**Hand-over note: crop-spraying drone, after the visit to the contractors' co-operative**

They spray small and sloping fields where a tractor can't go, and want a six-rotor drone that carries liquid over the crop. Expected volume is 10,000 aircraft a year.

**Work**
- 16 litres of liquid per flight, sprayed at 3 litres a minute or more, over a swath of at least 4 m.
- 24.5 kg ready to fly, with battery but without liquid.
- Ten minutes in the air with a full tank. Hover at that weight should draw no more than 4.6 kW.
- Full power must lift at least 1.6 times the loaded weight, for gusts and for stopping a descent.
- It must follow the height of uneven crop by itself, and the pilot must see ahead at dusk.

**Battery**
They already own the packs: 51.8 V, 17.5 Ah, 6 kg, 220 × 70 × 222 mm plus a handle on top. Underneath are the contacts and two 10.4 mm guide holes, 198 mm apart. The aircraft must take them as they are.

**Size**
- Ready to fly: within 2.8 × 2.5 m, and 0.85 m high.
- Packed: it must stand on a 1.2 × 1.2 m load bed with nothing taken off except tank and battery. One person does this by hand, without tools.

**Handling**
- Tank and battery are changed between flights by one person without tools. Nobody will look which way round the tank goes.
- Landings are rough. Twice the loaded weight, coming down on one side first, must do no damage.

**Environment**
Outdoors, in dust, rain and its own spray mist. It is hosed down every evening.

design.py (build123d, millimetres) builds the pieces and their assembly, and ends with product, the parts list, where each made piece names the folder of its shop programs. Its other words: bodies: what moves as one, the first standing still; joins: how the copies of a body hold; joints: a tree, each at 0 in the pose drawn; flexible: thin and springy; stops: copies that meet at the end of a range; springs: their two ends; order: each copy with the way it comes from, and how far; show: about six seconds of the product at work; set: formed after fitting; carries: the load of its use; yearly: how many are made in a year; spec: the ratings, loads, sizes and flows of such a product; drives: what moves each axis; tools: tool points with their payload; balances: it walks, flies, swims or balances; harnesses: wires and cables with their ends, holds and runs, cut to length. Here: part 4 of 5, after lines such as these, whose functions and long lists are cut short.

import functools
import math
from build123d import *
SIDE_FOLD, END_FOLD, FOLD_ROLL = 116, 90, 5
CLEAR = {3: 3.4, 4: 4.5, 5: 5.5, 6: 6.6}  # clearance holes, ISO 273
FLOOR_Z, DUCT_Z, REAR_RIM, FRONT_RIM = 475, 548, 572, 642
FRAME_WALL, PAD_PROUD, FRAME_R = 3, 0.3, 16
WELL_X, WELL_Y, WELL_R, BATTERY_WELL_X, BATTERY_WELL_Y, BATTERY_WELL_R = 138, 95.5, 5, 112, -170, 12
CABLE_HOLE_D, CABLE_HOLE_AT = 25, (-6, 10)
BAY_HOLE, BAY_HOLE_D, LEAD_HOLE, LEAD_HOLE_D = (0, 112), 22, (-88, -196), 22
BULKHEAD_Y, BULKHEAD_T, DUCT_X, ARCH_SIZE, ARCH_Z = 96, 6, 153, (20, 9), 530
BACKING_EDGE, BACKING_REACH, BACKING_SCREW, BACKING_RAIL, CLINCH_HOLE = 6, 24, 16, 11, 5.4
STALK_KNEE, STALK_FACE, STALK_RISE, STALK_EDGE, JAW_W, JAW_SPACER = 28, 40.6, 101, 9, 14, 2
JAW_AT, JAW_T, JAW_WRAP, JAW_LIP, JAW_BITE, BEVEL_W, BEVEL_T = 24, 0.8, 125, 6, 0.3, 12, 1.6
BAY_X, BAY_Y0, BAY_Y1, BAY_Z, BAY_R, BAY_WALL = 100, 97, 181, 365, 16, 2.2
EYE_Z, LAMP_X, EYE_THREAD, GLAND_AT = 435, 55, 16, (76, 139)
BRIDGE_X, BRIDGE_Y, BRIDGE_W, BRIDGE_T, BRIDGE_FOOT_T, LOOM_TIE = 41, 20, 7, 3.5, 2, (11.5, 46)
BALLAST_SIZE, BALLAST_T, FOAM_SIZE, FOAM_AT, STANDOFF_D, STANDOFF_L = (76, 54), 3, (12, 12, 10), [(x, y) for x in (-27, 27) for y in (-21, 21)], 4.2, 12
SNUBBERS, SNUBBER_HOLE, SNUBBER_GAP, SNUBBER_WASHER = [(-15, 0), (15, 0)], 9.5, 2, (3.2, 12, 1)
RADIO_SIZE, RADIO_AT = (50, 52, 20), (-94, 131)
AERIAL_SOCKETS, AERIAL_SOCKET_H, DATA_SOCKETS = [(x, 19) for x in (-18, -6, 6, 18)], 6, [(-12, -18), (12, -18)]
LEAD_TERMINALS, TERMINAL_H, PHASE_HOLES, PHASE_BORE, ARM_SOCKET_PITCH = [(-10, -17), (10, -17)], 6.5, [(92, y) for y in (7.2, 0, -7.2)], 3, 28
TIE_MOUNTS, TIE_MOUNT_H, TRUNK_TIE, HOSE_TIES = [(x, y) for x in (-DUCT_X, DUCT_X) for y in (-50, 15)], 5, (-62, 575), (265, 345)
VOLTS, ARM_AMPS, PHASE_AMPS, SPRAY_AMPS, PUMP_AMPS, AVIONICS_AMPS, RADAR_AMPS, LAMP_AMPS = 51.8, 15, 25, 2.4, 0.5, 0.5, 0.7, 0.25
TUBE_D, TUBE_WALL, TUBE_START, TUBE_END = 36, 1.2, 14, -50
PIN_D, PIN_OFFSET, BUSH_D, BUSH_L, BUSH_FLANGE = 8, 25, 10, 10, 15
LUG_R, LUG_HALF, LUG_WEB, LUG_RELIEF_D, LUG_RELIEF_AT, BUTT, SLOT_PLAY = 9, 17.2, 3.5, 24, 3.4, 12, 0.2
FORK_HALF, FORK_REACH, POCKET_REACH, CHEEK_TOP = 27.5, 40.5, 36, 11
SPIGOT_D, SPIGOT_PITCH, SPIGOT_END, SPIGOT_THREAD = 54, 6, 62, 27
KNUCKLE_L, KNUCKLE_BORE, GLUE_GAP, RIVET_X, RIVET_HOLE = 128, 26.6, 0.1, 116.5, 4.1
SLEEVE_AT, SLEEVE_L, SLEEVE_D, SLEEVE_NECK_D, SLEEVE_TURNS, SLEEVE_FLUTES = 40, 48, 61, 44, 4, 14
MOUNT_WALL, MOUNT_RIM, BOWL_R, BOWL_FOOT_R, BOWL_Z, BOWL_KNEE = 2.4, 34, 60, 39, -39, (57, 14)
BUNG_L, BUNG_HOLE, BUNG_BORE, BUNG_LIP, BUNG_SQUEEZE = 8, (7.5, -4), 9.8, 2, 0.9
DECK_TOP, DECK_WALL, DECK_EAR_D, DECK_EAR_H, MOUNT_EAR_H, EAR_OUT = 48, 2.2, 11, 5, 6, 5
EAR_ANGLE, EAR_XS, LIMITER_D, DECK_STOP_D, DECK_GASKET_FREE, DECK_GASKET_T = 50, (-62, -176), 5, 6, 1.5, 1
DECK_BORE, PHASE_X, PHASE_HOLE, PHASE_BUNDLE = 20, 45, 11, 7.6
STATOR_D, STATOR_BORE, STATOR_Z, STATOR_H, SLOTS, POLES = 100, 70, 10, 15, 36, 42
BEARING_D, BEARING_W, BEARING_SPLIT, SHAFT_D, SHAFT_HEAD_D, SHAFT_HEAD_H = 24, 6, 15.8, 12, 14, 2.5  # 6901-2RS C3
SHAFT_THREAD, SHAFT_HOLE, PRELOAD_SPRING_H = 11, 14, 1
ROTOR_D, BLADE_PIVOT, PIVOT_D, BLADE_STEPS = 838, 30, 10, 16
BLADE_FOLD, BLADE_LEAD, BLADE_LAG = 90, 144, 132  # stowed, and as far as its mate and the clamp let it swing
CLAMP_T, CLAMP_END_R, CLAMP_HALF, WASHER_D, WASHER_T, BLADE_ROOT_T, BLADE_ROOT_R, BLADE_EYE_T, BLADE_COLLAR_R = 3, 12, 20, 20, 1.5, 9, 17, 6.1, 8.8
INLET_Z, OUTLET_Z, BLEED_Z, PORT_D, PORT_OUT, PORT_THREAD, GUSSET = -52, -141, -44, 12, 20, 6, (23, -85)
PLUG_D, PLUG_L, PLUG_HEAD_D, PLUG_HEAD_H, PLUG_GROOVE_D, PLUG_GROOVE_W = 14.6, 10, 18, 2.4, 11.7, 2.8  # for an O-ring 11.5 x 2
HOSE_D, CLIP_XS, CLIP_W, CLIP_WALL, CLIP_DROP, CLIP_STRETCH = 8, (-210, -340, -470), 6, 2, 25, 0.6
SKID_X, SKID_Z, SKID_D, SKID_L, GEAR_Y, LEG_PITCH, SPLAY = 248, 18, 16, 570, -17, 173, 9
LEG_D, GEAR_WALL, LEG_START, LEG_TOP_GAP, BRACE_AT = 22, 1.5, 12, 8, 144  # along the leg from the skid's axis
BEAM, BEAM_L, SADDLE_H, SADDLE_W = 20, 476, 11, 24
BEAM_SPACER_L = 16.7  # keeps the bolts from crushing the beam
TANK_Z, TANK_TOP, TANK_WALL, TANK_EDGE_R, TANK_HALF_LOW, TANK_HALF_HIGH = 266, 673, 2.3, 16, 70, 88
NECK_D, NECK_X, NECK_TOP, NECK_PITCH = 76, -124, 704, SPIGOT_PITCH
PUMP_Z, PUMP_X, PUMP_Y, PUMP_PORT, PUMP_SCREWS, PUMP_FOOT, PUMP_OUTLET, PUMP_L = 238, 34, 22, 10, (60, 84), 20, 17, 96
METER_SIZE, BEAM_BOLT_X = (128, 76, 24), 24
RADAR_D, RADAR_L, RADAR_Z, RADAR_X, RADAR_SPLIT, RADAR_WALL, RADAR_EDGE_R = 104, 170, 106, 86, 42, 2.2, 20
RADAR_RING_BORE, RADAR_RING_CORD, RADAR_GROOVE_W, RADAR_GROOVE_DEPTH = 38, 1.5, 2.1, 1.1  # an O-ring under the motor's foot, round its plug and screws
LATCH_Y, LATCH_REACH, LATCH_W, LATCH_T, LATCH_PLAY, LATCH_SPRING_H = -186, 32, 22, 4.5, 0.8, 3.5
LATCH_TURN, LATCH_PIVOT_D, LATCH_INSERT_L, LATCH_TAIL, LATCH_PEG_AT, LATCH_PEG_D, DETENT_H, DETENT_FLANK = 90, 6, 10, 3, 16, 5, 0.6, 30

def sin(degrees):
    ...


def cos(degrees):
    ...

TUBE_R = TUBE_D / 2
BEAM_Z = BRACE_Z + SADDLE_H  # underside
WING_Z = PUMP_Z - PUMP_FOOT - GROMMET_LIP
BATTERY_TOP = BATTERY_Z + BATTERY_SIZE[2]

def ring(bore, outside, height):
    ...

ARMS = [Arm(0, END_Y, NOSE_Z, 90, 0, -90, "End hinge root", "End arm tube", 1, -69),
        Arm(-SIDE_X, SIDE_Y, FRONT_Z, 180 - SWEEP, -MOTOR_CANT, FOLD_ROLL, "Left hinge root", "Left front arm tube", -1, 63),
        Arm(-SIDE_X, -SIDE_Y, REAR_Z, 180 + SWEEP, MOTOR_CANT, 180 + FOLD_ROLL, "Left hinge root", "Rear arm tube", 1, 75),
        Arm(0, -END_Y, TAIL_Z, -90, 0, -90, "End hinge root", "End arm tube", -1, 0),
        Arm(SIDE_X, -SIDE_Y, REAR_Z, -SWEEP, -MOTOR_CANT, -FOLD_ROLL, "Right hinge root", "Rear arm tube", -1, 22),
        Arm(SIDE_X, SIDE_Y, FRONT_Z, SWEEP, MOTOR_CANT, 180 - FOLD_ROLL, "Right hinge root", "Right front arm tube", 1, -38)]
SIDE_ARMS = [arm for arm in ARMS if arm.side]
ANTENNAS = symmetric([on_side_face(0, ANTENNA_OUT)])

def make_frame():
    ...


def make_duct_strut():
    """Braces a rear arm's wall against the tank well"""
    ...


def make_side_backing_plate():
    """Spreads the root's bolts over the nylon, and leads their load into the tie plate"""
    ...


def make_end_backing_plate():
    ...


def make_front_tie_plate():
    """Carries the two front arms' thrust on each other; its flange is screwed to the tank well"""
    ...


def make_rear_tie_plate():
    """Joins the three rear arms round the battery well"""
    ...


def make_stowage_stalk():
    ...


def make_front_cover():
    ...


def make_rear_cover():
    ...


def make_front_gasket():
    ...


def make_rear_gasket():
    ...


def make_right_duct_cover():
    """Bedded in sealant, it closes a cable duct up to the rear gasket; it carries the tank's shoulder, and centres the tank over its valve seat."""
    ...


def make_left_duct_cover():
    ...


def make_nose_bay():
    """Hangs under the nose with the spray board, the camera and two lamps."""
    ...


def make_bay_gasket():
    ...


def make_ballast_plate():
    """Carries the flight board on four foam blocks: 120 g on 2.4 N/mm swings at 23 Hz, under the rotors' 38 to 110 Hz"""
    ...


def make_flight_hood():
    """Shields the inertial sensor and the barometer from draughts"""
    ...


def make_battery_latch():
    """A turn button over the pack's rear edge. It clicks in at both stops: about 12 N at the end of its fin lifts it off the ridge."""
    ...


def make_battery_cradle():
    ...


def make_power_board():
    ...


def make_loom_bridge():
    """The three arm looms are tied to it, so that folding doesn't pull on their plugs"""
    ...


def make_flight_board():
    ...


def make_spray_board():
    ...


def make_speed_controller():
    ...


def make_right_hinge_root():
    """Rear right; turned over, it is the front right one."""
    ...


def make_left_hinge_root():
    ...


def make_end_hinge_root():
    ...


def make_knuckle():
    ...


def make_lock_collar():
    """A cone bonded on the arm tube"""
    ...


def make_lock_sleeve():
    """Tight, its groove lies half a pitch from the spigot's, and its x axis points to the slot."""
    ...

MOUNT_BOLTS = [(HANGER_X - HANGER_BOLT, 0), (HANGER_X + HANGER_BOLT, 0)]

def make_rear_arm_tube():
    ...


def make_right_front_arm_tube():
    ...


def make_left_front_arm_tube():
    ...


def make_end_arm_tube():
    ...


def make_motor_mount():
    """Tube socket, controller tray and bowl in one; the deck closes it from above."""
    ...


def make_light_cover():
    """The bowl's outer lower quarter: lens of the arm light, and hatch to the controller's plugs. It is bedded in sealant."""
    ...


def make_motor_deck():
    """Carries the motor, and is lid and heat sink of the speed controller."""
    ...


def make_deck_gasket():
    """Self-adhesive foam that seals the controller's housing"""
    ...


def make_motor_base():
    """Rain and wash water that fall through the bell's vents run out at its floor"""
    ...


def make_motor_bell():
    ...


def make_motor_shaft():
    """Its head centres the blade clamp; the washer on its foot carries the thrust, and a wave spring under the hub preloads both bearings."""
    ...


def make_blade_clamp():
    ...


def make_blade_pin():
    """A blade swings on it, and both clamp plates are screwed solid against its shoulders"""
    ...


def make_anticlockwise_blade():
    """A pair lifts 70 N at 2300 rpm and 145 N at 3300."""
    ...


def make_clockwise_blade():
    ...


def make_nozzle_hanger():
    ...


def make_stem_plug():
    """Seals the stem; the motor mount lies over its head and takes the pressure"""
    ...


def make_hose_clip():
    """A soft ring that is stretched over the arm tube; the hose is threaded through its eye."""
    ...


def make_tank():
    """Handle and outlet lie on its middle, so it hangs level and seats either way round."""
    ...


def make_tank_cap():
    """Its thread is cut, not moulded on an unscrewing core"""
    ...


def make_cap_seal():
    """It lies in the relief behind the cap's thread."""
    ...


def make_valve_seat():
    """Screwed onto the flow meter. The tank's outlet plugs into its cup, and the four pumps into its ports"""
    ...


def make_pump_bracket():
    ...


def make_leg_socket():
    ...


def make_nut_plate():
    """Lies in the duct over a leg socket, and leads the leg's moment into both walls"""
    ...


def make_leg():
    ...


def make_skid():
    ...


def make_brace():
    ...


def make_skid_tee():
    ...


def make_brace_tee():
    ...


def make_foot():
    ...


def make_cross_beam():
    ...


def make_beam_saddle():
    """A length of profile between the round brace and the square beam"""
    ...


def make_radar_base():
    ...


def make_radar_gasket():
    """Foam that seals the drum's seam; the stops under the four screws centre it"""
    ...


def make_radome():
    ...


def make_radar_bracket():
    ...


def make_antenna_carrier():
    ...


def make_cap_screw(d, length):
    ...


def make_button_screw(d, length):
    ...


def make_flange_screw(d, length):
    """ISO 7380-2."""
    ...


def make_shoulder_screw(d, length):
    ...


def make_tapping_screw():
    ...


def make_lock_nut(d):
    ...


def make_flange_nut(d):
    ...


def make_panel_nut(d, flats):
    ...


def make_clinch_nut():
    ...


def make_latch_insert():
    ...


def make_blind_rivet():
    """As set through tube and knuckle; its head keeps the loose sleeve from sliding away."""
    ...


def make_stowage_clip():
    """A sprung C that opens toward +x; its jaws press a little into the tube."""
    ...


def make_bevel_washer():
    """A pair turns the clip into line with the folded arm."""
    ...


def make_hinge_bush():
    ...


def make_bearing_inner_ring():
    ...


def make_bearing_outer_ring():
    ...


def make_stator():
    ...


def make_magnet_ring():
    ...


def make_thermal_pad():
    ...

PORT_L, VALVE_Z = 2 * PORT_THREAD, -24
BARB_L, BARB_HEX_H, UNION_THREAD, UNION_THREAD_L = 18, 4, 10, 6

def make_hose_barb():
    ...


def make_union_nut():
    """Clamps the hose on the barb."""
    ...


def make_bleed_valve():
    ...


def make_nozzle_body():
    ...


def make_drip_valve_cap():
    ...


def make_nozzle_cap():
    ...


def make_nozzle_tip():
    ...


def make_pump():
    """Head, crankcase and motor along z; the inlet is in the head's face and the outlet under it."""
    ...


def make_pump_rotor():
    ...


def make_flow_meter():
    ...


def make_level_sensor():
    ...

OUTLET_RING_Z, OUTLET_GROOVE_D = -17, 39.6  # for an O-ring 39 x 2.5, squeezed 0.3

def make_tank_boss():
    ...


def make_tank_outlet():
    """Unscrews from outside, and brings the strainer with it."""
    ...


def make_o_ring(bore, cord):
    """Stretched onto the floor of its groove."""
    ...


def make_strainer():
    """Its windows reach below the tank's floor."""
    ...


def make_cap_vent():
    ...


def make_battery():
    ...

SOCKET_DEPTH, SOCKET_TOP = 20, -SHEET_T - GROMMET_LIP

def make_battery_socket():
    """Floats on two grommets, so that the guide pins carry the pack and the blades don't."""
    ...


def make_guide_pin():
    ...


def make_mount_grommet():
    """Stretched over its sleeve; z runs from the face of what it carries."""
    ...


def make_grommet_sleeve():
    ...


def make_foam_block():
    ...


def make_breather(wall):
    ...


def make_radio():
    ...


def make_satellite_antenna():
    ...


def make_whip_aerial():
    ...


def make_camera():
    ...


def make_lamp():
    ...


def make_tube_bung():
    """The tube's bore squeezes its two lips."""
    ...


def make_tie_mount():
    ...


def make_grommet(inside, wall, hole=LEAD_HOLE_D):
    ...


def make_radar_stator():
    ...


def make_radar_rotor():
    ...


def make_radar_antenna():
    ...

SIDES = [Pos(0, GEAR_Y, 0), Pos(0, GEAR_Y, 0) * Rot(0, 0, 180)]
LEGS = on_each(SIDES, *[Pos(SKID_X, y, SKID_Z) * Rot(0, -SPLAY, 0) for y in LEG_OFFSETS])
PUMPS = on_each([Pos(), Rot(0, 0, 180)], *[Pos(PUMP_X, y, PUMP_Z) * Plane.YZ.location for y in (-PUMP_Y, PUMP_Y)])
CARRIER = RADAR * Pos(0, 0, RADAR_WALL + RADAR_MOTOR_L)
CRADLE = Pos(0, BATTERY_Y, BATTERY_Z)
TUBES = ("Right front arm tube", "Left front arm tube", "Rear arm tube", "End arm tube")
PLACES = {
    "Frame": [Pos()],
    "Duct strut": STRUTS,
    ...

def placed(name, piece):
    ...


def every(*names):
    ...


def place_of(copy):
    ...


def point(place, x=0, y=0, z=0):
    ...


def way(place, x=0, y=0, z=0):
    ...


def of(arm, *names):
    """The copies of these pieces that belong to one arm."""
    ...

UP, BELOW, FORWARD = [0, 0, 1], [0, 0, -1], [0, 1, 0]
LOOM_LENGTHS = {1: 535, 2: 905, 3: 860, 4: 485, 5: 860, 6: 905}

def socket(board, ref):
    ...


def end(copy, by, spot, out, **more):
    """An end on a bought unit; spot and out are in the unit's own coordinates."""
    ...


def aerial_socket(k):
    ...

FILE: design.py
def data_socket(k):
    return end("Radio-1", "JST GH 4", (*DATA_SOCKETS[k], RADIO_SIZE[2]), UP, row=[1, 0, 0], keyed="labels")


def pin_to_pin(first, second, *wires):
    return [[net, f"{first}.{pin}", f"{second}.{pin}", *rest] for pin, (net, *rest) in enumerate(wires, 1)]


def coax(first, second):
    return {"kind": "coax RG178", "d": 1.8, "from": first, "to": second}


def hose(name, ends, holds, run):
    return {"name": name, "ends": dict(zip(("from", "to"), ends)), "holds": holds, "runs": [["from", *run, "to"]],
            "cables": [{"kind": "black PU hose 8x5", "d": HOSE_D, "from": "from", "to": "to"}]}


def battery_leads():
    """The socket comes with its leads; their lugs are screwed to the boards from above."""
    x, y = LEAD_HOLE
    ties = {f"duct {k}": {"tie": f"Tie mount-{k}", "at": point(place_of(f"Tie mount-{k}"), z=TIE_MOUNT_H + 6), "along": FORWARD} for k in (1, 2)}
    ties["wall"] = {"tie": "Trunk mount-1", "at": point(place_of("Trunk mount-1"), z=TIE_MOUNT_H + 6), "along": [1, 0, 0]}
    boards, poles = {"front": "Power board-1", "rear": "Power board-2"}, (("VBAT", "J1", "red"), ("GND", "J11", "black"))
    forks = {name: {"at": point(place_of(board), 0, LEAD_TERMINALS[0][1], 54), "along": BELOW} for name, board in boards.items()}
    lugs = {f"{name} {net}": socket(board, ref) | {"by": "ring M5", "out": UP} for name, board in boards.items() for net, ref, _ in poles}
    return {"name": "Battery leads", "after": "Board screw-1",
            "ends": {"pack": end("Battery socket-1", "lead", (0, -16, SOCKET_TOP - SOCKET_DEPTH / 2), (0, -1, 0), row=[1, 0, 0], pitch=7),
                     "data": socket(boards["rear"], "J10"), **lugs},
            "holds": {"grommet": {"by": "Lead grommet-1", "at": [x, y, FLOOR_Z + FRAME_WALL / 2], "along": UP}, **ties, **forks},
            "runs": [{"via": ["pack", 155, "grommet"], "cover": "braid"}, ["grommet", 145, [x / 2, y + 8, 552], "rear"], ["grommet", 75, "data"],
                     ["grommet", 235, [-112, -188, 535], [-146, -135, 510], "duct 1", 66, "duct 2", 222, [-DUCT_X, 80, 500], [-DUCT_X, 110, 512], [-125, 120, 562], "wall", 84, "front"],
                     *[[lug.split()[0], 39 if "VBAT" in lug else 36, lug] for lug in lugs]],
            "wires": [[net, f"pack.{2 * k + pin}", f"{name} {net}.1", f"AWG8 silicone {colour}", 3 * ARM_AMPS + SPRAY_AMPS]
                      for k, name in enumerate(boards) for pin, (net, _, colour) in enumerate(poles, 1)],
            "cables": [{"kind": "2x0.08 twisted cable", "d": 2.2, "from": "pack", "to": "data", "cores": [["CANH", "5", "1", "yellow"], ["CANL", "6", "2", "green"]]}]}


def arm_loom(n, arm):
    """From a power board through the hinge and the open tube, plugs and all, before the bung and the motor mount go on; the slack for folding lies in the frame."""
    board, port = f"Power board-{2 - arm.front}", {2: 1, 1: 2, 6: 3, 5: 1, 4: 2, 3: 3}[n]
    controller, whips, lean = f"Speed controller-{n}", of(arm, "Whip aerial"), port - 2
    hole = arm.root * Pos(arm.hand * arm.cable_hole[0], arm.cable_hole[1], 0)
    path = [point(hole, z=-12), point(hole, z=6), point(arm.hinge, -BUTT), point(arm.hinge, RIVET_X), *[point(arm.tip, x, TUBE_R / 2) for x, _ in MOUNT_BOLTS]]
    in_frame, by_hatch = {"keyed": "arm numbers"}, {"after": of(arm, "Deck screw")[0]}
    loom = {"name": f"Arm {n} loom", "after": of(arm, "Tube bung")[0],
            "ends": {"power": socket(board, f"J{port + 1}") | in_frame, "signal": socket(board, f"J{port + 4}") | in_frame,
                     "drive": socket(controller, "J1") | by_hatch, "throttle": socket(controller, "J2") | by_hatch},
            "holds": {"fork": {"tie": f"Loom bridge-{2 - arm.front}", "at": point(place_of(board), lean * (ARM_SOCKET_PITCH + 6), *LOOM_TIE), "along": way(place_of(board), 0.6 * lean, 0, 1),
                               "after": "Bridge screw-1"},
                      "bung": {"by": f"Tube bung-{n}", "at": point(arm.tip, TUBE_END - BUNG_L / 2, *BUNG_HOLE), "along": way(arm.tip, x=1)}},
            "runs": [["power", 21 + abs(lean), "fork"], ["signal", 45, "fork"], {"via": ["fork", LOOM_LENGTHS[n], *path, "bung"], "cover": "braid"}, ["bung", 52, "drive"], ["bung", 60, "throttle"]],
            "wires": pin_to_pin("power", "drive", ("GND", "AWG12 silicone black", ARM_AMPS), ("VBAT", "AWG12 silicone red", ARM_AMPS)),
            "cables": [{"kind": "3x0.08 twisted cable", "d": 2.4, "from": "signal", "to": "throttle", "cores": cores((f"PWM{port}>PWM", "white"), ("TLM", "yellow"), ("GND", "brown"))}]}
    for whip in whips:
        loom["ends"] |= {"whip": end(whip, "U.FL", (0, 0, 7), UP, exit=way(arm.tip, x=-1), after=of(arm, "Whip nut")[0]), "radio": aerial_socket(1 + (lean > 0))}
        loom["runs"] += [["bung", 58, "whip"], ["radio", 122 + 26 * lean, "fork"]]
        loom["cables"] += [coax("whip", "radio")]
    return loom


def motor_leads(n, arm):
    return {"name": f"Motor {n} leads", "after": of(arm, "Motor screw")[0],
            "ends": {"motor": end(f"Stator-{n}", "lead", (PHASE_X, 0, STATOR_Z - 3), BELOW, row=way(arm.tip, y=-1), pitch=3.5),
                     "bridge": socket(f"Speed controller-{n}", "J3") | {"out": way(arm.tip, z=-1)}},
            "runs": [["motor", 75, "bridge"]],
            "wires": pin_to_pin("motor", "bridge", *[(phase, f"AWG14 silicone {colour}", PHASE_AMPS) for phase, colour in zip("UWV", ("blue", "yellow", "orange"))])}


def power_link(name, board, ref, holds, run):
    nets = [f"{net}>{net}_{name.upper()}" for net in ("PWM1", "PWM2", "PWM3", "TLM")]
    return {"name": f"{name} link", "after": "Board screw-1", "ends": {"power": socket(board, "J9"), "flight": socket("Flight board-1", ref) | {"keyed": "length"}},
            "holds": holds, "runs": [{"via": ["power", *run, "flight"], "cover": "sleeve"}],
            "wires": pin_to_pin("power", "flight", (f"+12V>FEED_{name.upper()}", "AWG26 red", AVIONICS_AMPS),
                                *[(net, f"AWG28 {colour}") for net, colour in zip(nets, ("white", "blue", "green", "yellow"))], ("GND", "AWG26 black", AVIONICS_AMPS)),
            "cables": [{"kind": "2x0.08 twisted cable", "d": 2.2, "from": "power", "to": "flight", "cores": [["CANH", "7", "7", "yellow"], ["CANL", "8", "8", "green"]]}] * (name == "Rear")}


def serial_wires(first, second, name, amps):
    return pin_to_pin(first, second, ("+12V", "AWG26 red", amps), (f"{name}_TX", "AWG28 white"), (f"{name}_RX", "AWG28 green"), ("GND", "AWG26 black", amps))


def nose_loom():
    later = {"after": "Bay screw-1"}
    return {"name": "Nose loom", "after": "Lamp nut-1",
            "ends": {"supply": socket("Power board-1", "J8") | later, "flight": socket("Flight board-1", "J4") | later, "radio": data_socket(1) | later,
                     "spray": socket("Spray board-1", "J1"), "bus": socket("Spray board-1", "J2"), "camera": end("Camera-1", "lead", (0, 0, -9), BELOW, pitch=1)},
            "holds": {"floor": {"by": "glue", "on": "Frame-1", "at": [BAY_HOLE[0], BAY_HOLE[1] + BAY_HOLE_D / 2 - 4, FLOOR_Z + FRAME_WALL / 2], "along": UP}},
            "runs": [["spray", 110, "floor"], ["bus", 115, "floor"], ["camera", 75, "floor"], ["floor", 75, "supply"], ["floor", 110, "flight"], ["floor", 125, "radio"]],
            "wires": pin_to_pin("supply", "spray", ("GND", "AWG20 silicone black", SPRAY_AMPS), ("AUX>VBAT", "AWG20 silicone red", SPRAY_AMPS)),
            "cables": [{"kind": "3x0.08 twisted cable", "d": 2.4, "from": "flight", "to": "bus", "cores": cores(("CANH", "yellow"), ("CANL", "green"), ("GND", "black"))},
                       {"kind": "4x0.08 twisted cable", "d": 2.6, "from": "camera", "to": "radio",
                        "cores": cores(("+12V", "red", 0.1), ("VIDEO_P", "white"), ("VIDEO_N", "blue"), ("GND", "black", 0.1))}]}


def cores(*wires):
    return [[net, str(pin), str(pin), *rest] for pin, (net, *rest) in enumerate(wires, 1)]


def belly_loom():
    pumps, beam_face = range(1, 5), GEAR_Y + BEAM / 2 + 4
    plugs = {f"plug {k}": socket("Spray board-1", f"J{k + 2}") | {"keyed": "numbers"} for k in range(1, 8)}
    units = {f"pump {k}": end(f"Pump-{k}", "lead", (0, -13, PUMP_L), UP, pitch=1) for k in pumps}
    units |= {"meter": end("Flow meter-1", "lead", (20, METER_SIZE[1] / 2, METER_SIZE[2] / 2), FORWARD, pitch=1), "level": end("Level sensor-1", "lead", (0, 0, 8), UP, pitch=1),
              "radar": end("Radar stator-1", "M8 4", (0, 0, -9), BELOW)}
    cable = lambda kind, d, k, unit, *wires: {"kind": kind, "d": d, "from": f"plug {k}", "to": unit, "cores": cores(*wires)}
    return {"name": "Belly loom", "after": "Lamp nut-1", "ends": plugs | {name: unit | {"after": "Bay screw-1"} for name, unit in units.items()},
            "holds": {"seal": {"by": "Bay grommet-1", "at": [*GLAND_AT, BAY_Z + BAY_WALL / 2], "along": BELOW}, "belly": {"at": [30, 105, 255], "along": [-0.3, -0.5, -0.8]},
                      **{side: {"tie": "Cross beam-1", "at": [x, beam_face, BEAM_Z + BEAM / 2], "along": [x, 0, 0], "after": "Bay screw-1"} for side, x in (("right", 110), ("left", -110))}},
            "runs": [*[[plug, 100, "seal"] for plug in plugs], {"via": ["seal", 135, "belly"], "cover": "braid"}, ["belly", 110, "meter"], ["belly", 95, "level"],
                     {"via": ["belly", 200, [40, 35, 180], "right"], "cover": "braid"}, {"via": ["belly", 220, [-30, 35, 180], "left"], "cover": "braid"},
                     ["right", 108, [152, beam_face, WING_Z - 12], "pump 1"], ["right", 90, "pump 2"], ["right", 110, "radar"],
                     ["left", 108, [-152, beam_face, WING_Z - 12], "pump 4"], ["left", 90, "pump 3"]],
            "cables": [*[cable("4x0.2 cable", 3.6, k, f"pump {k}", (f"PUMP{k}", "red", PUMP_AMPS), ("GND", "black", PUMP_AMPS), (f"SPEED{k}", "blue"), (f"TACHO{k}", "yellow")) for k in pumps],
                       cable("4x0.08 twisted cable", 2.6, 5, "meter", ("+12V", "red", 0.1), ("METER_TX", "white"), ("METER_RX", "green"), ("GND", "black", 0.1)),
                       cable("3x0.08 cable", 2.4, 6, "level", ("+12V", "red", 0.02), ("LEVEL", "white"), ("GND", "black", 0.02)),
                       cable("4x0.14 twisted cable", 3.2, 7, "radar", ("+12V_RADAR", "brown", RADAR_AMPS), ("CANH", "white"), ("GND", "blue", RADAR_AMPS), ("CANL", "black"))]}


def arm_hoses(n, arm):
    """Flow meter, leg, hinge root, clips, hanger; then a short hose to each nozzle. A union nut clamps every end on its barb."""
    right, ahead = math.copysign(1, arm.tip.position.X), 1 if arm.front else -1
    leg = min(every("Leg"), key=lambda copy: (place_of(copy).position - arm.tip.position).length)
    inlet, *outlets, outer, inner = of(arm, "Hose barb")
    mount = of(arm, "Hose mount")[0]
    holds = {f"leg {k}": {"tie": leg, "at": point(place_of(leg), 0, ahead * right * (LEG_D + HOSE_D) / 2, z), "along": way(place_of(leg), z=1)} for k, z in enumerate(HOSE_TIES, 1)}
    holds["root"] = {"tie": mount, "at": point(place_of(mount), z=TIE_MOUNT_H + HOSE_D / 2), "along": way(arm.hinge, cos(20), sin(20))}
    holds |= {f"clip {k}": {"by": clip, "at": point(place_of(clip), y=-CLIP_DROP), "along": way(arm.tip, x=1)} for k, clip in enumerate(of(arm, "Hose clip")[::-1], 1)}
    meter = f"Meter barb-{SIDE_ARMS.index(arm) + 1}"
    barb = lambda copy: end(copy, "fitting", (0, 0, BARB_L), UP)
    return [hose(f"Arm {n} hose", (barb(meter), barb(inlet)), holds, [225, "leg 1", 81, "leg 2", 285 if arm.front else 170, "root", 225, "clip 1", 131, "clip 2", 131, "clip 3", 84]),
            *[hose(f"Arm {n} nozzle hose {k}", (barb(outlet), barb(drop)), {}, [76]) for k, (outlet, drop) in enumerate(zip(outlets, (inner, outer)), 1)]]


HARNESSES = [
    battery_leads(), nose_loom(), belly_loom(),
    power_link("Front", "Power board-1", "J1", {}, [70]),
    power_link("Rear", "Power board-2", "J2", {f"duct {k}": {"tie": f"Tie mount-{k}", "at": point(place_of(f"Tie mount-{k}"), z=TIE_MOUNT_H + 2), "along": FORWARD} for k in (3, 4)}
               | {"wall": {"by": "tape", "on": "Frame-1", "at": [20, BATTERY_WELL_Y - FRAME_WALL - 1.5, 522], "along": [1, 0, 0]}},
               [66, "wall", 255, [58, -186, 511], [115, -181, 505], [148, -135, 507], [152, -105, 502], "duct 3", 67, "duct 4", 166, [DUCT_X, 80, 497], [DUCT_X - 3, 105, 502]]),
    {"name": "Radio link", "after": "Board screw-1", "ends": {"flight": socket("Flight board-1", "J3"), "radio": data_socket(0)},
     "holds": {"wall": {"by": "tape", "on": "Frame-1", "at": [0, WELL_Y + FRAME_WALL + 1.5, 535], "along": [-1, 0, 0]}},
     "runs": [{"via": ["flight", 120, "wall", 135, "radio"], "cover": "twisted"}], "wires": serial_wires("flight", "radio", "RADIO", AVIONICS_AMPS)},
    *[{"name": f"Lamp {k} leads", "after": "Lamp nut-1", "ends": {"lamp": end(f"Lamp-{k}", "lead", (0, 0, -9), BELOW, pitch=1.5), "spray": socket("Spray board-1", ref)},
       "runs": [{"via": ["lamp", 105, "spray"], "cover": "twisted"}], "wires": pin_to_pin("lamp", "spray", ("+12V", "AWG26 red", LAMP_AMPS), ("LAMP_LOW", "AWG26 black", LAMP_AMPS))}
      for k, ref in ((1, "J11"), (2, "J10"))],
    *[{"name": f"Satellite lead {k}", "after": "Antenna nut-1", "cables": [coax("antenna", "radio")],
       "runs": [{"via": ["antenna", length, [0.75 * ANTENNAS[k - 1][0], 0.9 * ANTENNAS[k - 1][1], FRONT_RIM + 4], "radio"], "cover": "sleeve"}],  # sleeved for the tie plate's edges
       "ends": {"antenna": end(f"Satellite antenna-{k}", "lead", (0, 0, -6), BELOW), "radio": aerial_socket(port)}} for k, port, length in ((1, 3, 400), (2, 0, 255))],
    *[harness for n, arm in enumerate(ARMS, 1) for harness in (motor_leads(n, arm), arm_loom(n, arm), *(arm_hoses(n, arm) if arm.side else ()))]]

# ---------------------------------------------------------------- bodies, joints and order of assembly

SLEEVES = ("Nose lock sleeve", "Lock sleeve")
BLADES, LIGHTS = ("Anticlockwise blade", "Clockwise blade"), ("Front light cover", "Rear light cover")
NOZZLE_PARTS = ("Nozzle body", "Nozzle cap", "Nozzle tip", "Drip valve cap")
ON_ARM = (*TUBES, *LIGHTS, *NOZZLE_PARTS, "Knuckle", "Hinge bush", "Knuckle rivet", "Lock collar", "Motor mount", "Mount bolt", "Hanger bolt", "Mount nut", "Light screw",
          "Whip aerial", "Whip nut", "Motor deck", "Deck screw", "Thermal pad", "Speed controller", "Controller screw", "Motor base", "Motor screw", "Stator",
          "Bearing outer ring", "Nozzle hanger", "Stem plug", "Plug ring", "Hose barb", "Union nut", "Bleed valve", "Hose clip", "Tube bung",
          "Pod breather", "Lug sleeve", "Deck gasket", "Phase grommet")
ON_ROTOR = ("Motor bell", "Magnet ring", "Motor shaft", "Bearing inner ring", "Preload spring", "Shaft washer", "Shaft screw", "Blade clamp", "Clamp screw", "Blade washer",
            "Wave washer", "Blade pin", "Pin screw")
UNLOCKED = 360 * SLEEVE_TURNS
PARKED = {1: 180, 2: 200, 3: 140, 4: 180, 5: 220, 6: 160}  # the way each pair of folded blades points, from its arm's heading


def put(copies, source, travel=60):
    return [{"put": [copy], "from": source, "travel": travel} for copy in copies]


def put_together(copies, source, travel=60):
    return [{"put": copies, "from": source, "travel": travel}] if copies else []


def tuck(copy, x, y):
    """Lowered beside a backing plate's flange, and slid under it."""
    return [{"put": [copy], "path": [[0, 0, 15], [x, y, 0], [0, 0, 160]]}]


def drive_in(copies, travel=30, sense=1):
    """Each comes along its own z axis; those that point the same way share a step."""
    ways = {}
    for copy in copies:
        ways.setdefault(tuple(way(place_of(copy), z=sense)), []).append(copy)
    return [{"put": some, "from": list(source), "travel": travel} for source, some in ways.items()]


def group(name, first, steps):
    return [{"group": name, "steps": [{"put": first}, *steps]}]


def parked(number):
    """Sleeve off, blades together and turned out of the way."""
    turn = (PARKED[number] - 90 - ARMS[number - 1].blade_angle + 180) % 360 - 180
    return {f"sleeve {number}": UNLOCKED, f"rotor {number}": turn, f"blade {number}a": BLADE_FOLD, f"blade {number}b": -BLADE_FOLD}


def arm_steps(n, arm):
    """Pinning an arm on and building it up; and, once it is wired, closing it and fitting its blades."""
    own, out, back, up, down = functools.partial(of, arm), way(arm.tip, x=1), way(arm.tip, x=-1), way(arm.tip, z=1), way(arm.tip, z=-1)
    outer, inner, clamps, washers, barbs = map(own, ("Bearing outer ring", "Bearing inner ring", "Blade clamp", "Blade washer", "Hose barb"))
    steps = group(f"bell {n}", own("Motor bell"), put(own("Magnet ring"), down) + put(own("Motor shaft"), up))
    steps += group(f"motor {n}", own("Motor base"), [
        *put_together([outer[0], inner[0]], down), *put_together([outer[1], inner[1]], up), *put(own("Preload spring", "Stator"), up), *put([f"@bell {n}"], up),
        *put(own("Shaft washer", "Shaft screw", "Motor deck", "Phase grommet"), down), *drive_in(own("Motor screw")),
        *put(own("Thermal pad", "Speed controller"), down), *drive_in(own("Controller screw"))])
    if arm.side:
        nozzles = [step for parts in zip(*map(own, NOZZLE_PARTS)) for step in put_together(list(parts), down, 70)]
        steps += group(f"plug {n}", own("Stem plug"), put(own("Plug ring"), down, 20))
        steps += group(f"hanger {n}", own("Nozzle hanger"), put([f"@plug {n}"], up, 20) + drive_in(own("Bleed valve") + barbs[1:]) + drive_in(own("Union nut")[1:], 15) + nozzles)
    steps += group(f"arm {n}", own(*TUBES), put(own("Knuckle"), back, 140) + drive_in(own("Hinge bush")) + put(own("Lock collar"), out, arm.length))
    steps += group(f"mount {n}", own("Motor mount"), put_together(own("Lug sleeve"), up) + put_together(own("Pod breather"), down))
    screwed = SLEEVE_TURNS * SPIGOT_PITCH
    steps += [
        *put([f"@arm {n}"], out, 120), *drive_in(own("Hinge pin"), 70), *drive_in(own("Hinge nut"), 12),
        {"put": own(*SLEEVES), "path": [[travel * v for v in out] for travel in (screwed, arm.length)], "lead": SPIGOT_PITCH, "at": point(arm.hinge)},
        *drive_in(own("Knuckle rivet"), 12), *put(own("Hose clip")[::-1], out, 480),
        *put(own("Tube bung") + [f"@mount {n}"], out, 160), *put(own("Whip aerial"), down), *put(own("Whip nut"), up, 90),
        *put([f"@hanger {n}"] * arm.side, down), *drive_in(own("Mount bolt", "Hanger bolt"), 65), *drive_in(own("Mount nut")), *drive_in(barbs[:1]), *drive_in(own("Union nut")[:1], 40),
        *put(own("Deck gasket") + [f"@motor {n}"], up), *drive_in(own("Deck screw"))]
    closing = put(own(*LIGHTS), down) + drive_in(own("Light screw"))
    closing += group(f"hub {n}", clamps[:1], put_together(own("Blade pin"), up) + drive_in(own("Pin screw")[::2])) + put([f"@hub {n}"], up) + drive_in(own("Clamp screw"))
    for layer in (own("Wave washer"), washers[::2], own(*BLADES), washers[1::2], clamps[1:], own("Pin screw")[1::2]):
        closing += put_together(layer, up)
    return steps, closing


def gear_steps(k):
    half = lambda name: every(name)[k * len(PLACES[name]) // 2:][:len(PLACES[name]) // 2]
    up, down, fore, aft = way(LEGS[2 * k], z=1), way(LEGS[2 * k], z=-1), way(SIDES[k], y=1), way(SIDES[k], y=-1)
    return group(f"gear {k + 1}", half("Brace"), [
        *put(half("Brace tee")[:1], aft), *put(half("Brace tee")[1:], fore), *put_together(half("Leg"), up, 180), *put_together(half("Skid tee"), down),
        *drive_in(half("Tee bolt"), 50), *drive_in(half("Tee nut")), *put(half("Skid"), fore, 420),
        *put(half("Foot")[:1], aft), *put(half("Foot")[1:], fore)]) + put([f"@gear {k + 1}"], down, 70)


BACKING = dict(zip((2, 3, 5, 6, 1, 4), every("Side backing plate", "End backing plate")))


def backing_nuts(n):
    return [nut for nut in every("Backing nut") if n == min(BACKING, key=lambda k: (place_of(BACKING[k]).position - place_of(nut).position).length)]


def backing_steps(n):
    """Its nuts are pressed in on the bench."""
    plate, nuts, inward = BACKING[n], backing_nuts(n), way(place_of(BACKING[n]), z=1)
    return group(f"backing {n}", [plate], drive_in(nuts, 10)) + put([f"@backing {n}"], inward, 8) if nuts else put([plate], inward, 8)


bodies, joints, stops, drives, joins = {"frame": ["Frame-1"]}, [], [], [], []
for n, arm in enumerate(ARMS, 1):
    one = lambda *names: of(arm, *names)[0]
    root, sleeve, tube = one(arm.root_name), one(*SLEEVES), one(*TUBES)
    bodies |= {f"arm {n}": of(arm, *ON_ARM), f"sleeve {n}": [sleeve], f"rotor {n}": of(arm, *ON_ROTOR)}
    behind = {2: 3, 6: 5}.get(n)  # a front side arm folds after the one behind it
    joints += [
        {"name": f"fold {n}", "type": "hinge", "on": "frame", "moves": f"arm {n}", "at": point(arm.hinge, y=PIN_OFFSET), "axis": way(arm.hinge, z=1), "range": [0, arm.fold],
         "after": (parked(behind) | {f"fold {behind}": SIDE_FOLD} if behind else {}) | parked(n), "holds_by": [sleeve, root]},
        {"name": f"sleeve {n}", "type": "screw", "on": f"arm {n}", "moves": f"sleeve {n}", "at": point(arm.hinge, x=SLEEVE_AT), "axis": way(arm.hinge, x=1),
         "pitch": SPIGOT_PITCH, "range": [0, UNLOCKED], "comes_out": True},
        {"name": f"rotor {n}", "type": "hinge", "on": f"arm {n}", "moves": f"rotor {n}", "at": point(arm.motor), "axis": way(arm.tip, z=1)}]
    stops += [{"joint": f"fold {n}", "at": angle, "between": [one("Knuckle"), root]} for angle in (0, arm.fold)]
    drives.append({"joint": f"rotor {n}", "by": [one("Stator"), one("Magnet ring")], "rated": 3.5, "peak": 5.8, "speed": 19800})
    for letter, blade, washer in zip("ab", of(arm, *BLADES), of(arm, "Blade washer")[::2]):
        bodies[f"blade {n}{letter}"] = [blade]
        joints.append({"name": f"blade {n}{letter}", "type": "hinge", "on": f"rotor {n}", "moves": f"blade {n}{letter}", "at": point(place_of(blade)), "axis": way(arm.tip, z=1),
                       "range": sorted((arm.spin * BLADE_LEAD, -arm.spin * BLADE_LAG)), "holds_by": [washer, blade]})
    joins += [[one("Knuckle"), tube, "glue"], [one("Motor mount"), tube, "glue"], [one("Stator"), one("Motor base"), "press"], [one("Magnet ring"), one("Motor bell"), "glue"],
              [one("Motor shaft"), one("Motor bell"), "press"], [one("Thermal pad"), one("Motor deck"), "glue"], [one("Lock collar"), tube, "glue"], [one(*LIGHTS), one("Motor mount"), "glue"]]
    seats = {"Hinge bush": "Knuckle", "Bearing outer ring": "Motor base", "Lug sleeve": "Motor mount", "Pod breather": "Motor mount"}
    joins += [[copy, one(host), "press"] for name, host in seats.items() for copy in of(arm, name)]
    joins += [[one("Shaft screw"), one("Motor shaft"), "glue"], *[[screw, one("Motor bell"), "glue"] for screw in of(arm, "Clamp screw")]]
    joins += [[clip, tube, "press"] for clip in of(arm, "Hose clip")] + [[mount, root, "glue"] for mount in of(arm, "Hose mount")] + [[one("Tube bung"), tube, "press"]]
    joins += [[one("Arm grommet"), "Frame-1", "press"], [one("Phase grommet"), one("Motor deck"), "glue"], [one("Deck gasket"), one("Motor mount"), "glue"]]
    joins += [[rivet, host, "stake"] for rivet in of(arm, "Knuckle rivet") for host in (tube, one("Knuckle"))]
    joins += [[nut, BACKING[n], "press"] for nut in backing_nuts(n)]
for n, pump in enumerate(PUMPS, 1):
    bodies[f"pump {n}"] = [f"Pump rotor-{n}"]
    joints.append({"name": f"pump {n}", "type": "hinge", "on": "frame", "moves": f"pump {n}", "at": point(pump, z=PUMP_SCREWS[0]), "axis": way(pump, z=1)})
    drives.append({"joint": f"pump {n}", "by": [f"Pump-{n}", f"Pump rotor-{n}"], "rated": 0.06, "peak": 0.12, "speed": 18000})
    joins += [[f"Foot-{n}", f"Skid-{(n + 1) // 2}", "press"], [f"Skid tee-{n}", f"Skid-{(n + 1) // 2}", "glue"], [f"Brace tee-{n}", f"Brace-{(n + 1) // 2}", "glue"]]
bodies |= {"radar": every("Radar rotor", "Antenna carrier", "Radar antenna", "Carrier screw", "Antenna screw"), "battery": ["Battery-1"], "latch": ["Battery latch-1"],
           "tank": every("Tank", "Tank boss", "Tank outlet", "Outlet ring", "Strainer"), "cap": every("Tank cap", "Cap seal", "Cap vent")}
joints += [
    {"name": "radar", "type": "hinge", "on": "frame", "moves": "radar", "at": point(CARRIER), "axis": [1, 0, 0]},
    {"name": "latch", "type": "turn-slide", "on": "frame", "moves": "latch", "at": [0, LATCH_Y, BATTERY_TOP], "axis": UP, "range": {"slide": [0, DETENT_H], "turn": [0, LATCH_TURN]},
     "after": {"latch.slide": DETENT_H}, "holds_by": ["Rear cover-1", "Battery latch-1"]},
    {"name": "battery", "type": "slide", "on": "frame", "moves": "battery", "at": point(CRADLE), "axis": UP, "range": [0, 240], "loose": True, "after": {"latch.turn": LATCH_TURN}},
    {"name": "tank", "type": "slide", "on": "frame", "moves": "tank", "at": [0, 0, TANK_Z], "axis": UP, "range": [0, 420], "loose": True},
    {"name": "cap", "type": "screw", "on": "tank", "moves": "cap", "at": [NECK_X, 0, NECK_TOP], "axis": UP, "pitch": NECK_PITCH, "range": [0, 1440], "comes_out": True}]
drives.append({"joint": "radar", "by": ["Radar stator-1", "Radar rotor-1"], "rated": 0.08, "peak": 0.15, "speed": 5400})
stops += [{"joint": "latch.turn", "at": angle, "between": ["Battery latch-1", "Rear cover-1"]} for angle in (0, LATCH_TURN)]
joins += [[sleeve, grommet, "press"] for sleeve, grommet in zip(every("Pump sleeve", "Socket sleeve"), every("Pump grommet", "Socket grommet"))]
joins += [[copy, f"{host}-1", "press"] for name, host in (("Well nut", "Front tie plate"), ("Flight standoff", "Ballast plate"), ("Latch insert", "Rear cover"), ("Bay breather", "Nose bay"),
                                                          ("Radar breather", "Radar base")) for copy in every(name)]
joins += [[block, host, "glue"] for block in every("Foam block") for host in ("Frame-1", "Ballast plate-1")] + [["Tank boss-1", "Tank-1", "weld"]]
joins += [["Cap vent-1", "Tank cap-1", "press"], ["Cap seal-1", "Tank cap-1", "press"], *[[mount, "Frame-1", "glue"] for mount in every("Tie mount", "Trunk mount")]]

arm_orders = [arm_steps(n, arm) for n, arm in enumerate(ARMS, 1)]
order = [
    {"put": ["Frame-1"]}, *put(["Lead grommet-1"], BELOW), *put_together(every("Tie mount"), UP, 100), *drive_in(["Trunk mount-1"]),
    *group("cradle", ["Battery cradle-1"], [*[step for name in ("Guide pin", "Guide nut", "Socket grommet", "Socket sleeve") for step in drive_in(every(name))],
                                            *put(["Battery socket-1"], BELOW), *drive_in(every("Socket screw"))]),
    *put(["@cradle"], BELOW), *drive_in(every("Cradle bolt")), *drive_in(every("Cradle nut")),
    *drive_in(every("Arm grommet"), 12, -1), *[step for n in BACKING for step in backing_steps(n)],
    *[step for layer in (every("Stowage stalk", "Clip spacer"), every("Bevel washer")[::2], every("Stowage clip"), every("Bevel washer")[1::2])
      for copy in layer for step in put([copy], [math.copysign(1, place_of(copy).position.X), 0, 0])],
    *drive_in(every("Stalk screw", "Clip screw"), 17), *drive_in(every("Stalk nut"), 10),
    *drive_in(every("Right hinge root", "Left hinge root", "End hinge root")), *drive_in(every("Root bolt")), *drive_in(every("Root nut"), BACKING_REACH + 2), *drive_in(every("Hose mount")),
    *[step for plate in every("Nut plate") for step in tuck(plate, 0, -math.copysign(25, place_of(plate).position.Y))], *put_together(every("Duct strut"), UP, 110), *drive_in(every("Strut screw")),
    *put_together(every("Leg socket"), BELOW), *drive_in(every("Leg socket bolt")),
    *gear_steps(0), *gear_steps(1), *drive_in(every("Leg bolt"), 45), *drive_in(every("Leg nut"), 15),
    *group("beam", ["Cross beam-1"], put(every("Beam spacer")[:2], way(SIDES[0], x=1), 230) + put(every("Beam spacer")[2:], way(SIDES[1], x=1), 230)),
    *put_together(every("Beam saddle"), UP, 20), *put(["@beam"], [1, 0, 0], 520), *drive_in(every("Beam bolt"), 55), *drive_in(every("Beam nut")),

    *group("pumps", ["Valve seat-1"], [*[step for n, pump in enumerate(PUMPS, 1) for step in put_together([f"Pump-{n}", f"Pump rotor-{n}"], way(pump, z=1))],
                                       *put(["Level sensor-1"], [0, 1, 0]), *put(["Flow meter-1"], BELOW), *drive_in(every("Seat screw", "Meter barb")), *drive_in(every("Meter union nut"))]),
    *group("pump group", ["Pump bracket-1"], drive_in(every("Pump grommet")) + drive_in(every("Pump sleeve")) + put(["@pumps"], UP) + drive_in(every("Pump screw"))),
    *group("radar", ["Radar base-1"], [
        *drive_in(["Radar breather-1"], 15, -1), *drive_in(["Radar ring-1"], 60), *put_together(["Radar stator-1", "Radar rotor-1"], [-1, 0, 0]),
        *drive_in(["Antenna carrier-1"]), *drive_in(every("Carrier screw")), *drive_in(["Radar antenna-1"], 110), *drive_in(every("Antenna screw"), 15),
        *drive_in(["Radar gasket-1"], 130), *drive_in(["Radome-1"], 130), *drive_in(every("Radome screw"))]),
    *put(["@pump group"], [0, 1, 0], 200), *put(["Radar bracket-1"], BELOW), *drive_in(every("Meter bolt")),
    *put(["@radar"], [-1, 0, 0], 30), *drive_in(every("Radar screw")),
    *group("ballast", ["Ballast plate-1"], put_together(every("Flight standoff", "Foam block"), BELOW, 15)),
    *tuck("@ballast", -15, 0), *drive_in(every("Snubber washer")), *drive_in(every("Snubber screw")),
    *tuck("Flight board-1", -15, 0), *tuck("Flight hood-1", -15, 0), *tuck("Radio-1", 15, 0), *put(every("Power board"), UP, 170), *drive_in(every("Flight screw")), *drive_in(every("Board screw")),
    *group("bay", ["Nose bay-1"], [*put(["Bay grommet-1", "Bay breather-1"], BELOW), *put(["Spray board-1"], UP, 120), *drive_in(every("Spray board screw")),
                                   *put(["Bay gasket-1"], UP), *drive_in(every("Camera", "Lamp")), *drive_in(every("Lamp nut"), 12)]),
    *put(["@bay"], BELOW), *drive_in(every("Bay screw")),
    *[step for steps, _ in arm_orders for step in steps], *put_together(every("Loom bridge"), UP, 170), *drive_in(every("Bridge screw")),
    *[step for _, steps in arm_orders for step in steps],
    *group("front tie", ["Front tie plate-1"], drive_in(every("Well nut"), 10)), *put(["@front tie", "Rear tie plate-1"], UP), *drive_in(every("Tie screw", "Post screw", "Well screw")),
    *group("front cover", ["Front cover-1"], drive_in(every("Satellite antenna")) + drive_in(every("Antenna nut"))),
    *group("rear cover", ["Rear cover-1"], put(every("Latch insert", "Battery latch", "Latch spring", "Latch screw"), UP)),
    *put(["Battery-1"], UP, 260),
    *put(every("Right duct cover", "Left duct cover", "Front gasket", "Rear gasket") + ["@front cover", "@rear cover"], UP, 120), *drive_in(every("Cover screw")),
    *group("cap", ["Tank cap-1"], put(["Cap seal-1"], BELOW) + put(["Cap vent-1"], UP)),
    *group("outlet", ["Tank outlet-1"], put(["Outlet ring-1"], BELOW) + put(["Strainer-1"], UP)),
    *group("tank", ["Tank-1"], put(["Tank boss-1", "@outlet"], BELOW, 70) + [{"put": ["@cap"], "from": UP, "travel": 24, "lead": NECK_PITCH, "at": [NECK_X, 0, NECK_TOP]}]),
    *put(["@tank"], UP, 440)]

spun = {f"rotor {n}": 1440 * arm.spin for n, arm in enumerate(ARMS, 1)}
stowed = {joint: angle + spun.get(joint, 0) for n in PARKED for joint, angle in parked(n).items()}
show = [{"move": spun | {"radar": 720} | {f"pump {n}": 1440 for n in range(1, 5)}, "seconds": 3.5, "steady": True},
        {"move": stowed, "seconds": 1},
        {"move": {"fold 1": END_FOLD, "fold 4": END_FOLD, "fold 3": SIDE_FOLD, "fold 5": SIDE_FOLD}, "seconds": 1.2},
        {"move": {"fold 2": SIDE_FOLD, "fold 6": SIDE_FOLD}, "seconds": 1.2}]


# ---------------------------------------------------------------- the product

NYLON, EPDM, STAINLESS = "PA6-GF30", "rubber EPDM", "stainless steel 304"
TUBE_ALLOY, DIE_ALLOY, SHEET_ALLOY = "aluminium 6061-T6", "aluminium A380", "aluminium 5052-H32"
BLACK, GREY, RED, PAINTED, ANODISED = "#1c1d20 plastic", "#34383c plastic", "#b8322c plastic", "#24262a paint", "#202225"
ROTOR_MOTOR = "frameless outrunner motor 100 x 15, 75 rpm/V, 52 V 2400 W"
RADAR_MOTOR = "direct-drive motor 12 V 8 W with two ball bearings, angle sensor and rotary transformer"
PUMP = "brushless motor 52 V 25 W with diaphragm pump head, 1.2 l/min, 5 bar, O-ring ports"
BEARING = "sealed ball bearing 6901-2RS, 12 x 24 x 6, clearance C3"
BARB, UNION = "hose barb 5 to M6, with O-ring and M10 x 1 collar", "union nut M10 x 1 for 8 x 5 hose"
TANK_HEAD, SPRAY_BAR, PUMP_BAR = 0.05, 4, 5  # in the vented tank; for 0.45 l/min a nozzle; with the nozzles blocked
NOZZLE = "flat-fan nozzle 110-01 with drip valve, gasket and quarter-turn cap"


def thread(male, d, pitch, start, end, x=0, y=0):
    return {"male": male, "d": d, "pitch": pitch, "from": [x, y, start], "to": [x, y, end]}


def made(folder, material, finish, **more):
    return {"folder": folder, "material": material, "finish": finish, **more}


def bought(name, material, finish, grams, threads=()):
    return {"bought": name, "material": material, "finish": finish, "grams": grams, "threads": list(threads)}


BARB_THREADS = [thread(True, PORT_THREAD, 1, 0, -PORT_L), thread(True, UNION_THREAD, 1, BARB_HEX_H, BARB_HEX_H + UNION_THREAD_L)]
UNION_THREADS = [thread(False, UNION_THREAD, 1, BARB_HEX_H, BARB_HEX_H + UNION_THREAD_L + 1)]

if __name__ == "__main__":
    assembly = Compound(children=[
        *placed("Frame", make_frame()),  # Frame
        *placed("Duct strut", make_duct_strut()),  # Duct strut
        *placed("Side backing plate", make_side_backing_plate()),  # Side backing plate
        *placed("End backing plate", make_end_backing_plate()),  # End backing plate
        *placed("Front tie plate", make_front_tie_plate()),  # Front tie plate
        *placed("Rear tie plate", make_rear_tie_plate()),  # Rear tie plate
        *placed("Stowage stalk", make_stowage_stalk()),  # Stowage stalk
        *placed("Front gasket", make_front_gasket()),  # Front gasket
        *placed("Front cover", make_front_cover()),  # Front cover
        *placed("Rear gasket", make_rear_gasket()),  # Rear gasket
        *placed("Rear cover", make_rear_cover()),  # Rear cover
        *placed("Right duct cover", make_right_duct_cover()),  # Right duct cover
        *placed("Left duct cover", make_left_duct_cover()),  # Left duct cover
        *placed("Nose bay", make_nose_bay()),  # Nose bay
        *placed("Bay gasket", make_bay_gasket()),  # Bay gasket
        *placed("Power board", make_power_board()),  # Power board
        *placed("Loom bridge", make_loom_bridge()),  # Loom bridge
        *placed("Ballast plate", make_ballast_plate()),  # Ballast plate
        *placed("Flight board", make_flight_board()),  # Flight board
        *placed("Flight hood", make_flight_hood()),  # Flight hood
        *placed("Spray board", make_spray_board()),  # Spray board
        *placed("Battery cradle", make_battery_cradle()),  # Battery cradle
        *placed("Battery latch", make_battery_latch()),  # Battery latch
        *placed("Right hinge root", make_right_hinge_root()),  # Right hinge root
        *placed("Left hinge root", make_left_hinge_root()),  # Left hinge root
        *placed("End hinge root", make_end_hinge_root()),  # End hinge root
        *placed("Right front arm tube", make_right_front_arm_tube()),  # Right front arm tube
        *placed("Left front arm tube", make_left_front_arm_tube()),  # Left front arm tube
        *placed("Rear arm tube", make_rear_arm_tube()),  # Rear arm tube
        *placed("End arm tube", make_end_arm_tube()),  # End arm tube
        *placed("Knuckle", make_knuckle()),  # Knuckle
        *placed("Lock collar", make_lock_collar()),  # Lock collar
        *placed("Nose lock sleeve", make_lock_sleeve()),  # Nose lock sleeve
        *placed("Lock sleeve", make_lock_sleeve()),  # Lock sleeve
        *placed("Motor mount", make_motor_mount()),  # Motor mount
        *placed("Front light cover", make_light_cover()),  # Front light cover
        *placed("Rear light cover", make_light_cover()),  # Rear light cover
        *placed("Motor deck", make_motor_deck()),  # Motor deck
        *placed("Deck gasket", make_deck_gasket()),  # Deck gasket
        *placed("Speed controller", make_speed_controller()),  # Speed controller
        *placed("Motor base", make_motor_base()),  # Motor base
        *placed("Motor bell", make_motor_bell()),  # Motor bell
        *placed("Motor shaft", make_motor_shaft()),  # Motor shaft
        *placed("Blade clamp", make_blade_clamp()),  # Blade clamp
        *placed("Blade pin", make_blade_pin()),  # Blade pin
        *placed("Anticlockwise blade", make_anticlockwise_blade()),  # Anticlockwise blade
        *placed("Clockwise blade", make_clockwise_blade()),  # Clockwise blade
        *placed("Nozzle hanger", make_nozzle_hanger()),  # Nozzle hanger
        *placed("Stem plug", make_stem_plug()),  # Stem plug
        *placed("Hose clip", make_hose_clip()),  # Hose clip
        *placed("Leg socket", make_leg_socket()),  # Leg socket
        *placed("Nut plate", make_nut_plate()),  # Nut plate
        *placed("Leg", make_leg()),  # Leg
        *placed("Skid tee", make_skid_tee()),  # Skid tee
        *placed("Brace tee", make_brace_tee()),  # Brace tee
        *placed("Skid", make_skid()),  # Skid
        *placed("Foot", make_foot()),  # Foot
        *placed("Brace", make_brace()),  # Brace
        *placed("Beam saddle", make_beam_saddle()),  # Beam saddle
        *placed("Cross beam", make_cross_beam()),  # Cross beam
        *placed("Pump bracket", make_pump_bracket()),  # Pump bracket
        *placed("Valve seat", make_valve_seat()),  # Valve seat
        *placed("Tank", make_tank()),  # Tank
        *placed("Tank cap", make_tank_cap()),  # Tank cap
        *placed("Cap seal", make_cap_seal()),  # Cap seal
        *placed("Radar bracket", make_radar_bracket()),  # Radar bracket
        *placed("Radar base", make_radar_base()),  # Radar base
        *placed("Radar gasket", make_radar_gasket()),  # Radar gasket
        *placed("Radome", make_radome()),  # Radome
        *placed("Antenna carrier", make_antenna_carrier()),  # Antenna carrier
        *placed("Cover screw", make_tapping_screw()),  # Cover screw
        *placed("Bay screw", make_tapping_screw()),  # Bay screw
        *placed("Board screw", make_tapping_screw()),  # Board screw
        *placed("Bridge screw", make_tapping_screw()),  # Bridge screw
        *placed("Spray board screw", make_tapping_screw()),  # Spray board screw
        *placed("Light screw", make_tapping_screw()),  # Light screw
        *placed("Radome screw", make_tapping_screw()),  # Radome screw
        *placed("Post screw", make_tapping_screw()),  # Post screw
        *placed("Snubber screw", make_tapping_screw()),  # Snubber screw
        *placed("Tie screw", make_button_screw(4, 8)),  # Tie screw
        *placed("Well screw", make_button_screw(4, 8)),  # Well screw
        *placed("Backing nut", make_clinch_nut()),  # Backing nut
        *placed("Well nut", make_clinch_nut()),  # Well nut
        *placed("Stalk screw", make_button_screw(4, 16)),  # Stalk screw
        *placed("Stalk nut", make_lock_nut(4)),  # Stalk nut
        *placed("Clip screw", make_button_screw(4, 16)),  # Clip screw
        *placed("Bevel washer", make_bevel_washer()),  # Bevel washer
        *placed("Clip spacer", ring(CLEAR[4], BEVEL_W, JAW_SPACER)),  # Clip spacer
        *placed("Stowage clip", make_stowage_clip()),  # Stowage clip
        *placed("Flight standoff", ring(3, STANDOFF_D, STANDOFF_L)),  # Flight standoff
        *placed("Flight screw", make_button_screw(3, 8)),  # Flight screw
        *placed("Snubber washer", ring(*SNUBBER_WASHER)),  # Snubber washer
        *placed("Foam block", make_foam_block()),  # Foam block
        *placed("Guide pin", make_guide_pin()),  # Guide pin
        *placed("Guide nut", make_lock_nut(5)),  # Guide nut
        *placed("Seat screw", make_cap_screw(4, 12)),  # Seat screw
        *placed("Cradle bolt", make_cap_screw(4, 12)),  # Cradle bolt
        *placed("Cradle nut", make_flange_nut(4)),  # Cradle nut
        *placed("Strut screw", make_button_screw(4, 12)),  # Strut screw
        *placed("Socket screw", make_button_screw(3, 16)),  # Socket screw
        *placed("Latch screw", make_shoulder_screw(LATCH_PIVOT_D, LATCH_T + LATCH_SPRING_H)),  # Latch screw
        *placed("Latch insert", make_latch_insert()),  # Latch insert
        *placed("Latch spring", ring(LATCH_PIVOT_D + 0.5, 10, LATCH_SPRING_H)),  # Latch spring
        *placed("Root bolt", make_cap_screw(5, 20)),  # Root bolt
        *placed("Root nut", make_flange_nut(5)),  # Root nut
        *placed("Hinge nut", make_lock_nut(6)),  # Hinge nut
        *placed("Knuckle rivet", make_blind_rivet()),  # Knuckle rivet
        *placed("Mount bolt", make_flange_screw(5, 55)),  # Mount bolt
        *placed("Hanger bolt", make_flange_screw(5, 60)),  # Hanger bolt
        *placed("Mount nut", make_flange_nut(5)),  # Mount nut
        *placed("Deck screw", make_flange_screw(3, 12)),  # Deck screw
        *placed("Controller screw", make_button_screw(3, 6)),  # Controller screw
        *placed("Motor screw", make_button_screw(4, 10)),  # Motor screw
        *placed("Shaft screw", make_button_screw(5, 10)),  # Shaft screw
        *placed("Clamp screw", make_button_screw(4, 10)),  # Clamp screw
        *placed("Pin screw", make_flange_screw(5, 8)),  # Pin screw
        *placed("Wave washer", ring(10.5, 20, 0.5)),  # Wave washer
        *placed("Whip nut", make_panel_nut(6, 10)),  # Whip nut
        *placed("Leg socket bolt", make_cap_screw(5, 18)),  # Leg socket bolt
        *placed("Leg bolt", make_cap_screw(4, 35)),  # Leg bolt
        *placed("Leg nut", make_lock_nut(4)),  # Leg nut
        *placed("Tee bolt", make_button_screw(4, 40)),  # Tee bolt
        *placed("Tee nut", make_lock_nut(4)),  # Tee nut
        *placed("Beam bolt", make_cap_screw(5, 50)),  # Beam bolt
        *placed("Beam nut", make_lock_nut(5)),  # Beam nut
        *placed("Meter bolt", make_cap_screw(5, 35)),  # Meter bolt
        *placed("Pump screw", make_cap_screw(3, 14)),  # Pump screw
        *placed("Radar screw", make_cap_screw(3, 12)),  # Radar screw
        *placed("Carrier screw", make_button_screw(3, 6)),  # Carrier screw
        *placed("Antenna screw", make_button_screw(3, 6)),  # Antenna screw
        *placed("Bearing outer ring", make_bearing_outer_ring()),  # Bearing outer ring
        *placed("Bearing inner ring", make_bearing_inner_ring()),  # Bearing inner ring
        *placed("Outlet ring", make_o_ring(OUTLET_GROOVE_D, 2.5)),  # Outlet ring
        *placed("Plug ring", make_o_ring(PLUG_GROOVE_D, 2)),  # Plug ring
        *placed("Radar ring", make_o_ring(RADAR_RING_BORE, RADAR_RING_CORD)),  # Radar ring
        *placed("Preload spring", ring(SHAFT_D + 0.3, 15, PRELOAD_SPRING_H)),  # Preload spring
        *placed("Lug sleeve", ring(CLEAR[3], LIMITER_D, MOUNT_EAR_H)),  # Lug sleeve
        *placed("Pump sleeve", make_grommet_sleeve()),  # Pump sleeve
        *placed("Socket sleeve", make_grommet_sleeve()),  # Socket sleeve
        *placed("Pump grommet", make_mount_grommet()),  # Pump grommet
        *placed("Socket grommet", make_mount_grommet()),  # Socket grommet
        *placed("Hinge pin", make_shoulder_screw(PIN_D, 2 * FORK_HALF)),  # Hinge pin
        *placed("Beam spacer", ring(5.3, 8, BEAM_SPACER_L)),  # Beam spacer
        *placed("Shaft washer", ring(5.3, 15, 1.2)),  # Shaft washer
        *placed("Blade washer", ring(PIVOT_D + 0.2, WASHER_D, WASHER_T)),  # Blade washer
        *placed("Hinge bush", make_hinge_bush()),  # Hinge bush
        *placed("Antenna nut", make_panel_nut(12, 15)),  # Antenna nut
        *placed("Lamp nut", make_panel_nut(EYE_THREAD, 20)),  # Lamp nut
        *placed("Bay grommet", make_grommet(11.5, BAY_WALL)),  # Bay grommet
        *placed("Lead grommet", make_grommet(17, FRAME_WALL)),  # Lead grommet
        *placed("Arm grommet", make_grommet(21, 3.8, CABLE_HOLE_D + 0.3)),  # Arm grommet
        *placed("Phase grommet", make_grommet(PHASE_BUNDLE, DECK_WALL, PHASE_HOLE)),  # Phase grommet
        *placed("Pod breather", make_breather(MOUNT_WALL)),  # Pod breather
        *placed("Bay breather", make_breather(BAY_WALL)),  # Bay breather
        *placed("Radar breather", make_breather(RADAR_WALL)),  # Radar breather
        *placed("Tie mount", make_tie_mount()),  # Tie mount
        *placed("Trunk mount", make_tie_mount()),  # Trunk mount
        *placed("Hose mount", make_tie_mount()),  # Hose mount
        *placed("Tube bung", make_tube_bung()),  # Tube bung
        *placed("Stator", make_stator()),  # Stator
        *placed("Magnet ring", make_magnet_ring()),  # Magnet ring
        *placed("Thermal pad", make_thermal_pad()),  # Thermal pad
        *placed("Satellite antenna", make_satellite_antenna()),  # Satellite antenna
        *placed("Whip aerial", make_whip_aerial()),  # Whip aerial
        *placed("Camera", make_camera()),  # Camera
        *placed("Lamp", make_lamp()),  # Lamp
        *placed("Radio", make_radio()),  # Radio
        *placed("Battery", make_battery()),  # Battery
        *placed("Battery socket", make_battery_socket()),  # Battery socket
        *placed("Hose barb", make_hose_barb()),  # Hose barb
        *placed("Meter barb", make_hose_barb()),  # Meter barb
        *placed("Union nut", make_union_nut()),  # Union nut
        *placed("Meter union nut", make_union_nut()),  # Meter union nut
        *placed("Bleed valve", make_bleed_valve()),  # Bleed valve
        *placed("Nozzle body", make_nozzle_body()),  # Nozzle body
        *placed("Nozzle cap", make_nozzle_cap()),  # Nozzle cap
        *placed("Nozzle tip", make_nozzle_tip()),  # Nozzle tip
        *placed("Drip valve cap", make_drip_valve_cap()),  # Drip valve cap
        *placed("Pump", make_pump()),  # Pump
        *placed("Pump rotor", make_pump_rotor()),  # Pump rotor
        *placed("Flow meter", make_flow_meter()),  # Flow meter
        *placed("Level sensor", make_level_sensor()),  # Level sensor
        *placed("Tank boss", make_tank_boss()),  # Tank boss
        *placed("Tank outlet", make_tank_outlet()),  # Tank outlet
        *placed("Strainer", make_strainer()),  # Strainer
        *placed("Cap vent", make_cap_vent()),  # Cap vent
        *placed("Radar stator", make_radar_stator()),  # Radar stator
        *placed("Radar rotor", make_radar_rotor()),  # Radar rotor
        *placed("Radar antenna", make_radar_antenna()),  # Radar antenna
    ])

product = {
    "name": "Six-rotor crop sprayer, 16 litres",
    "yearly": 10000,
    "pieces": {
        "Frame": made("frame", NYLON, BLACK),
        "Duct strut": made("duct_strut", TUBE_ALLOY, ANODISED),
        "Side backing plate": made("side_backing_plate", SHEET_ALLOY, ANODISED),
        "End backing plate": made("end_backing_plate", SHEET_ALLOY, ANODISED),
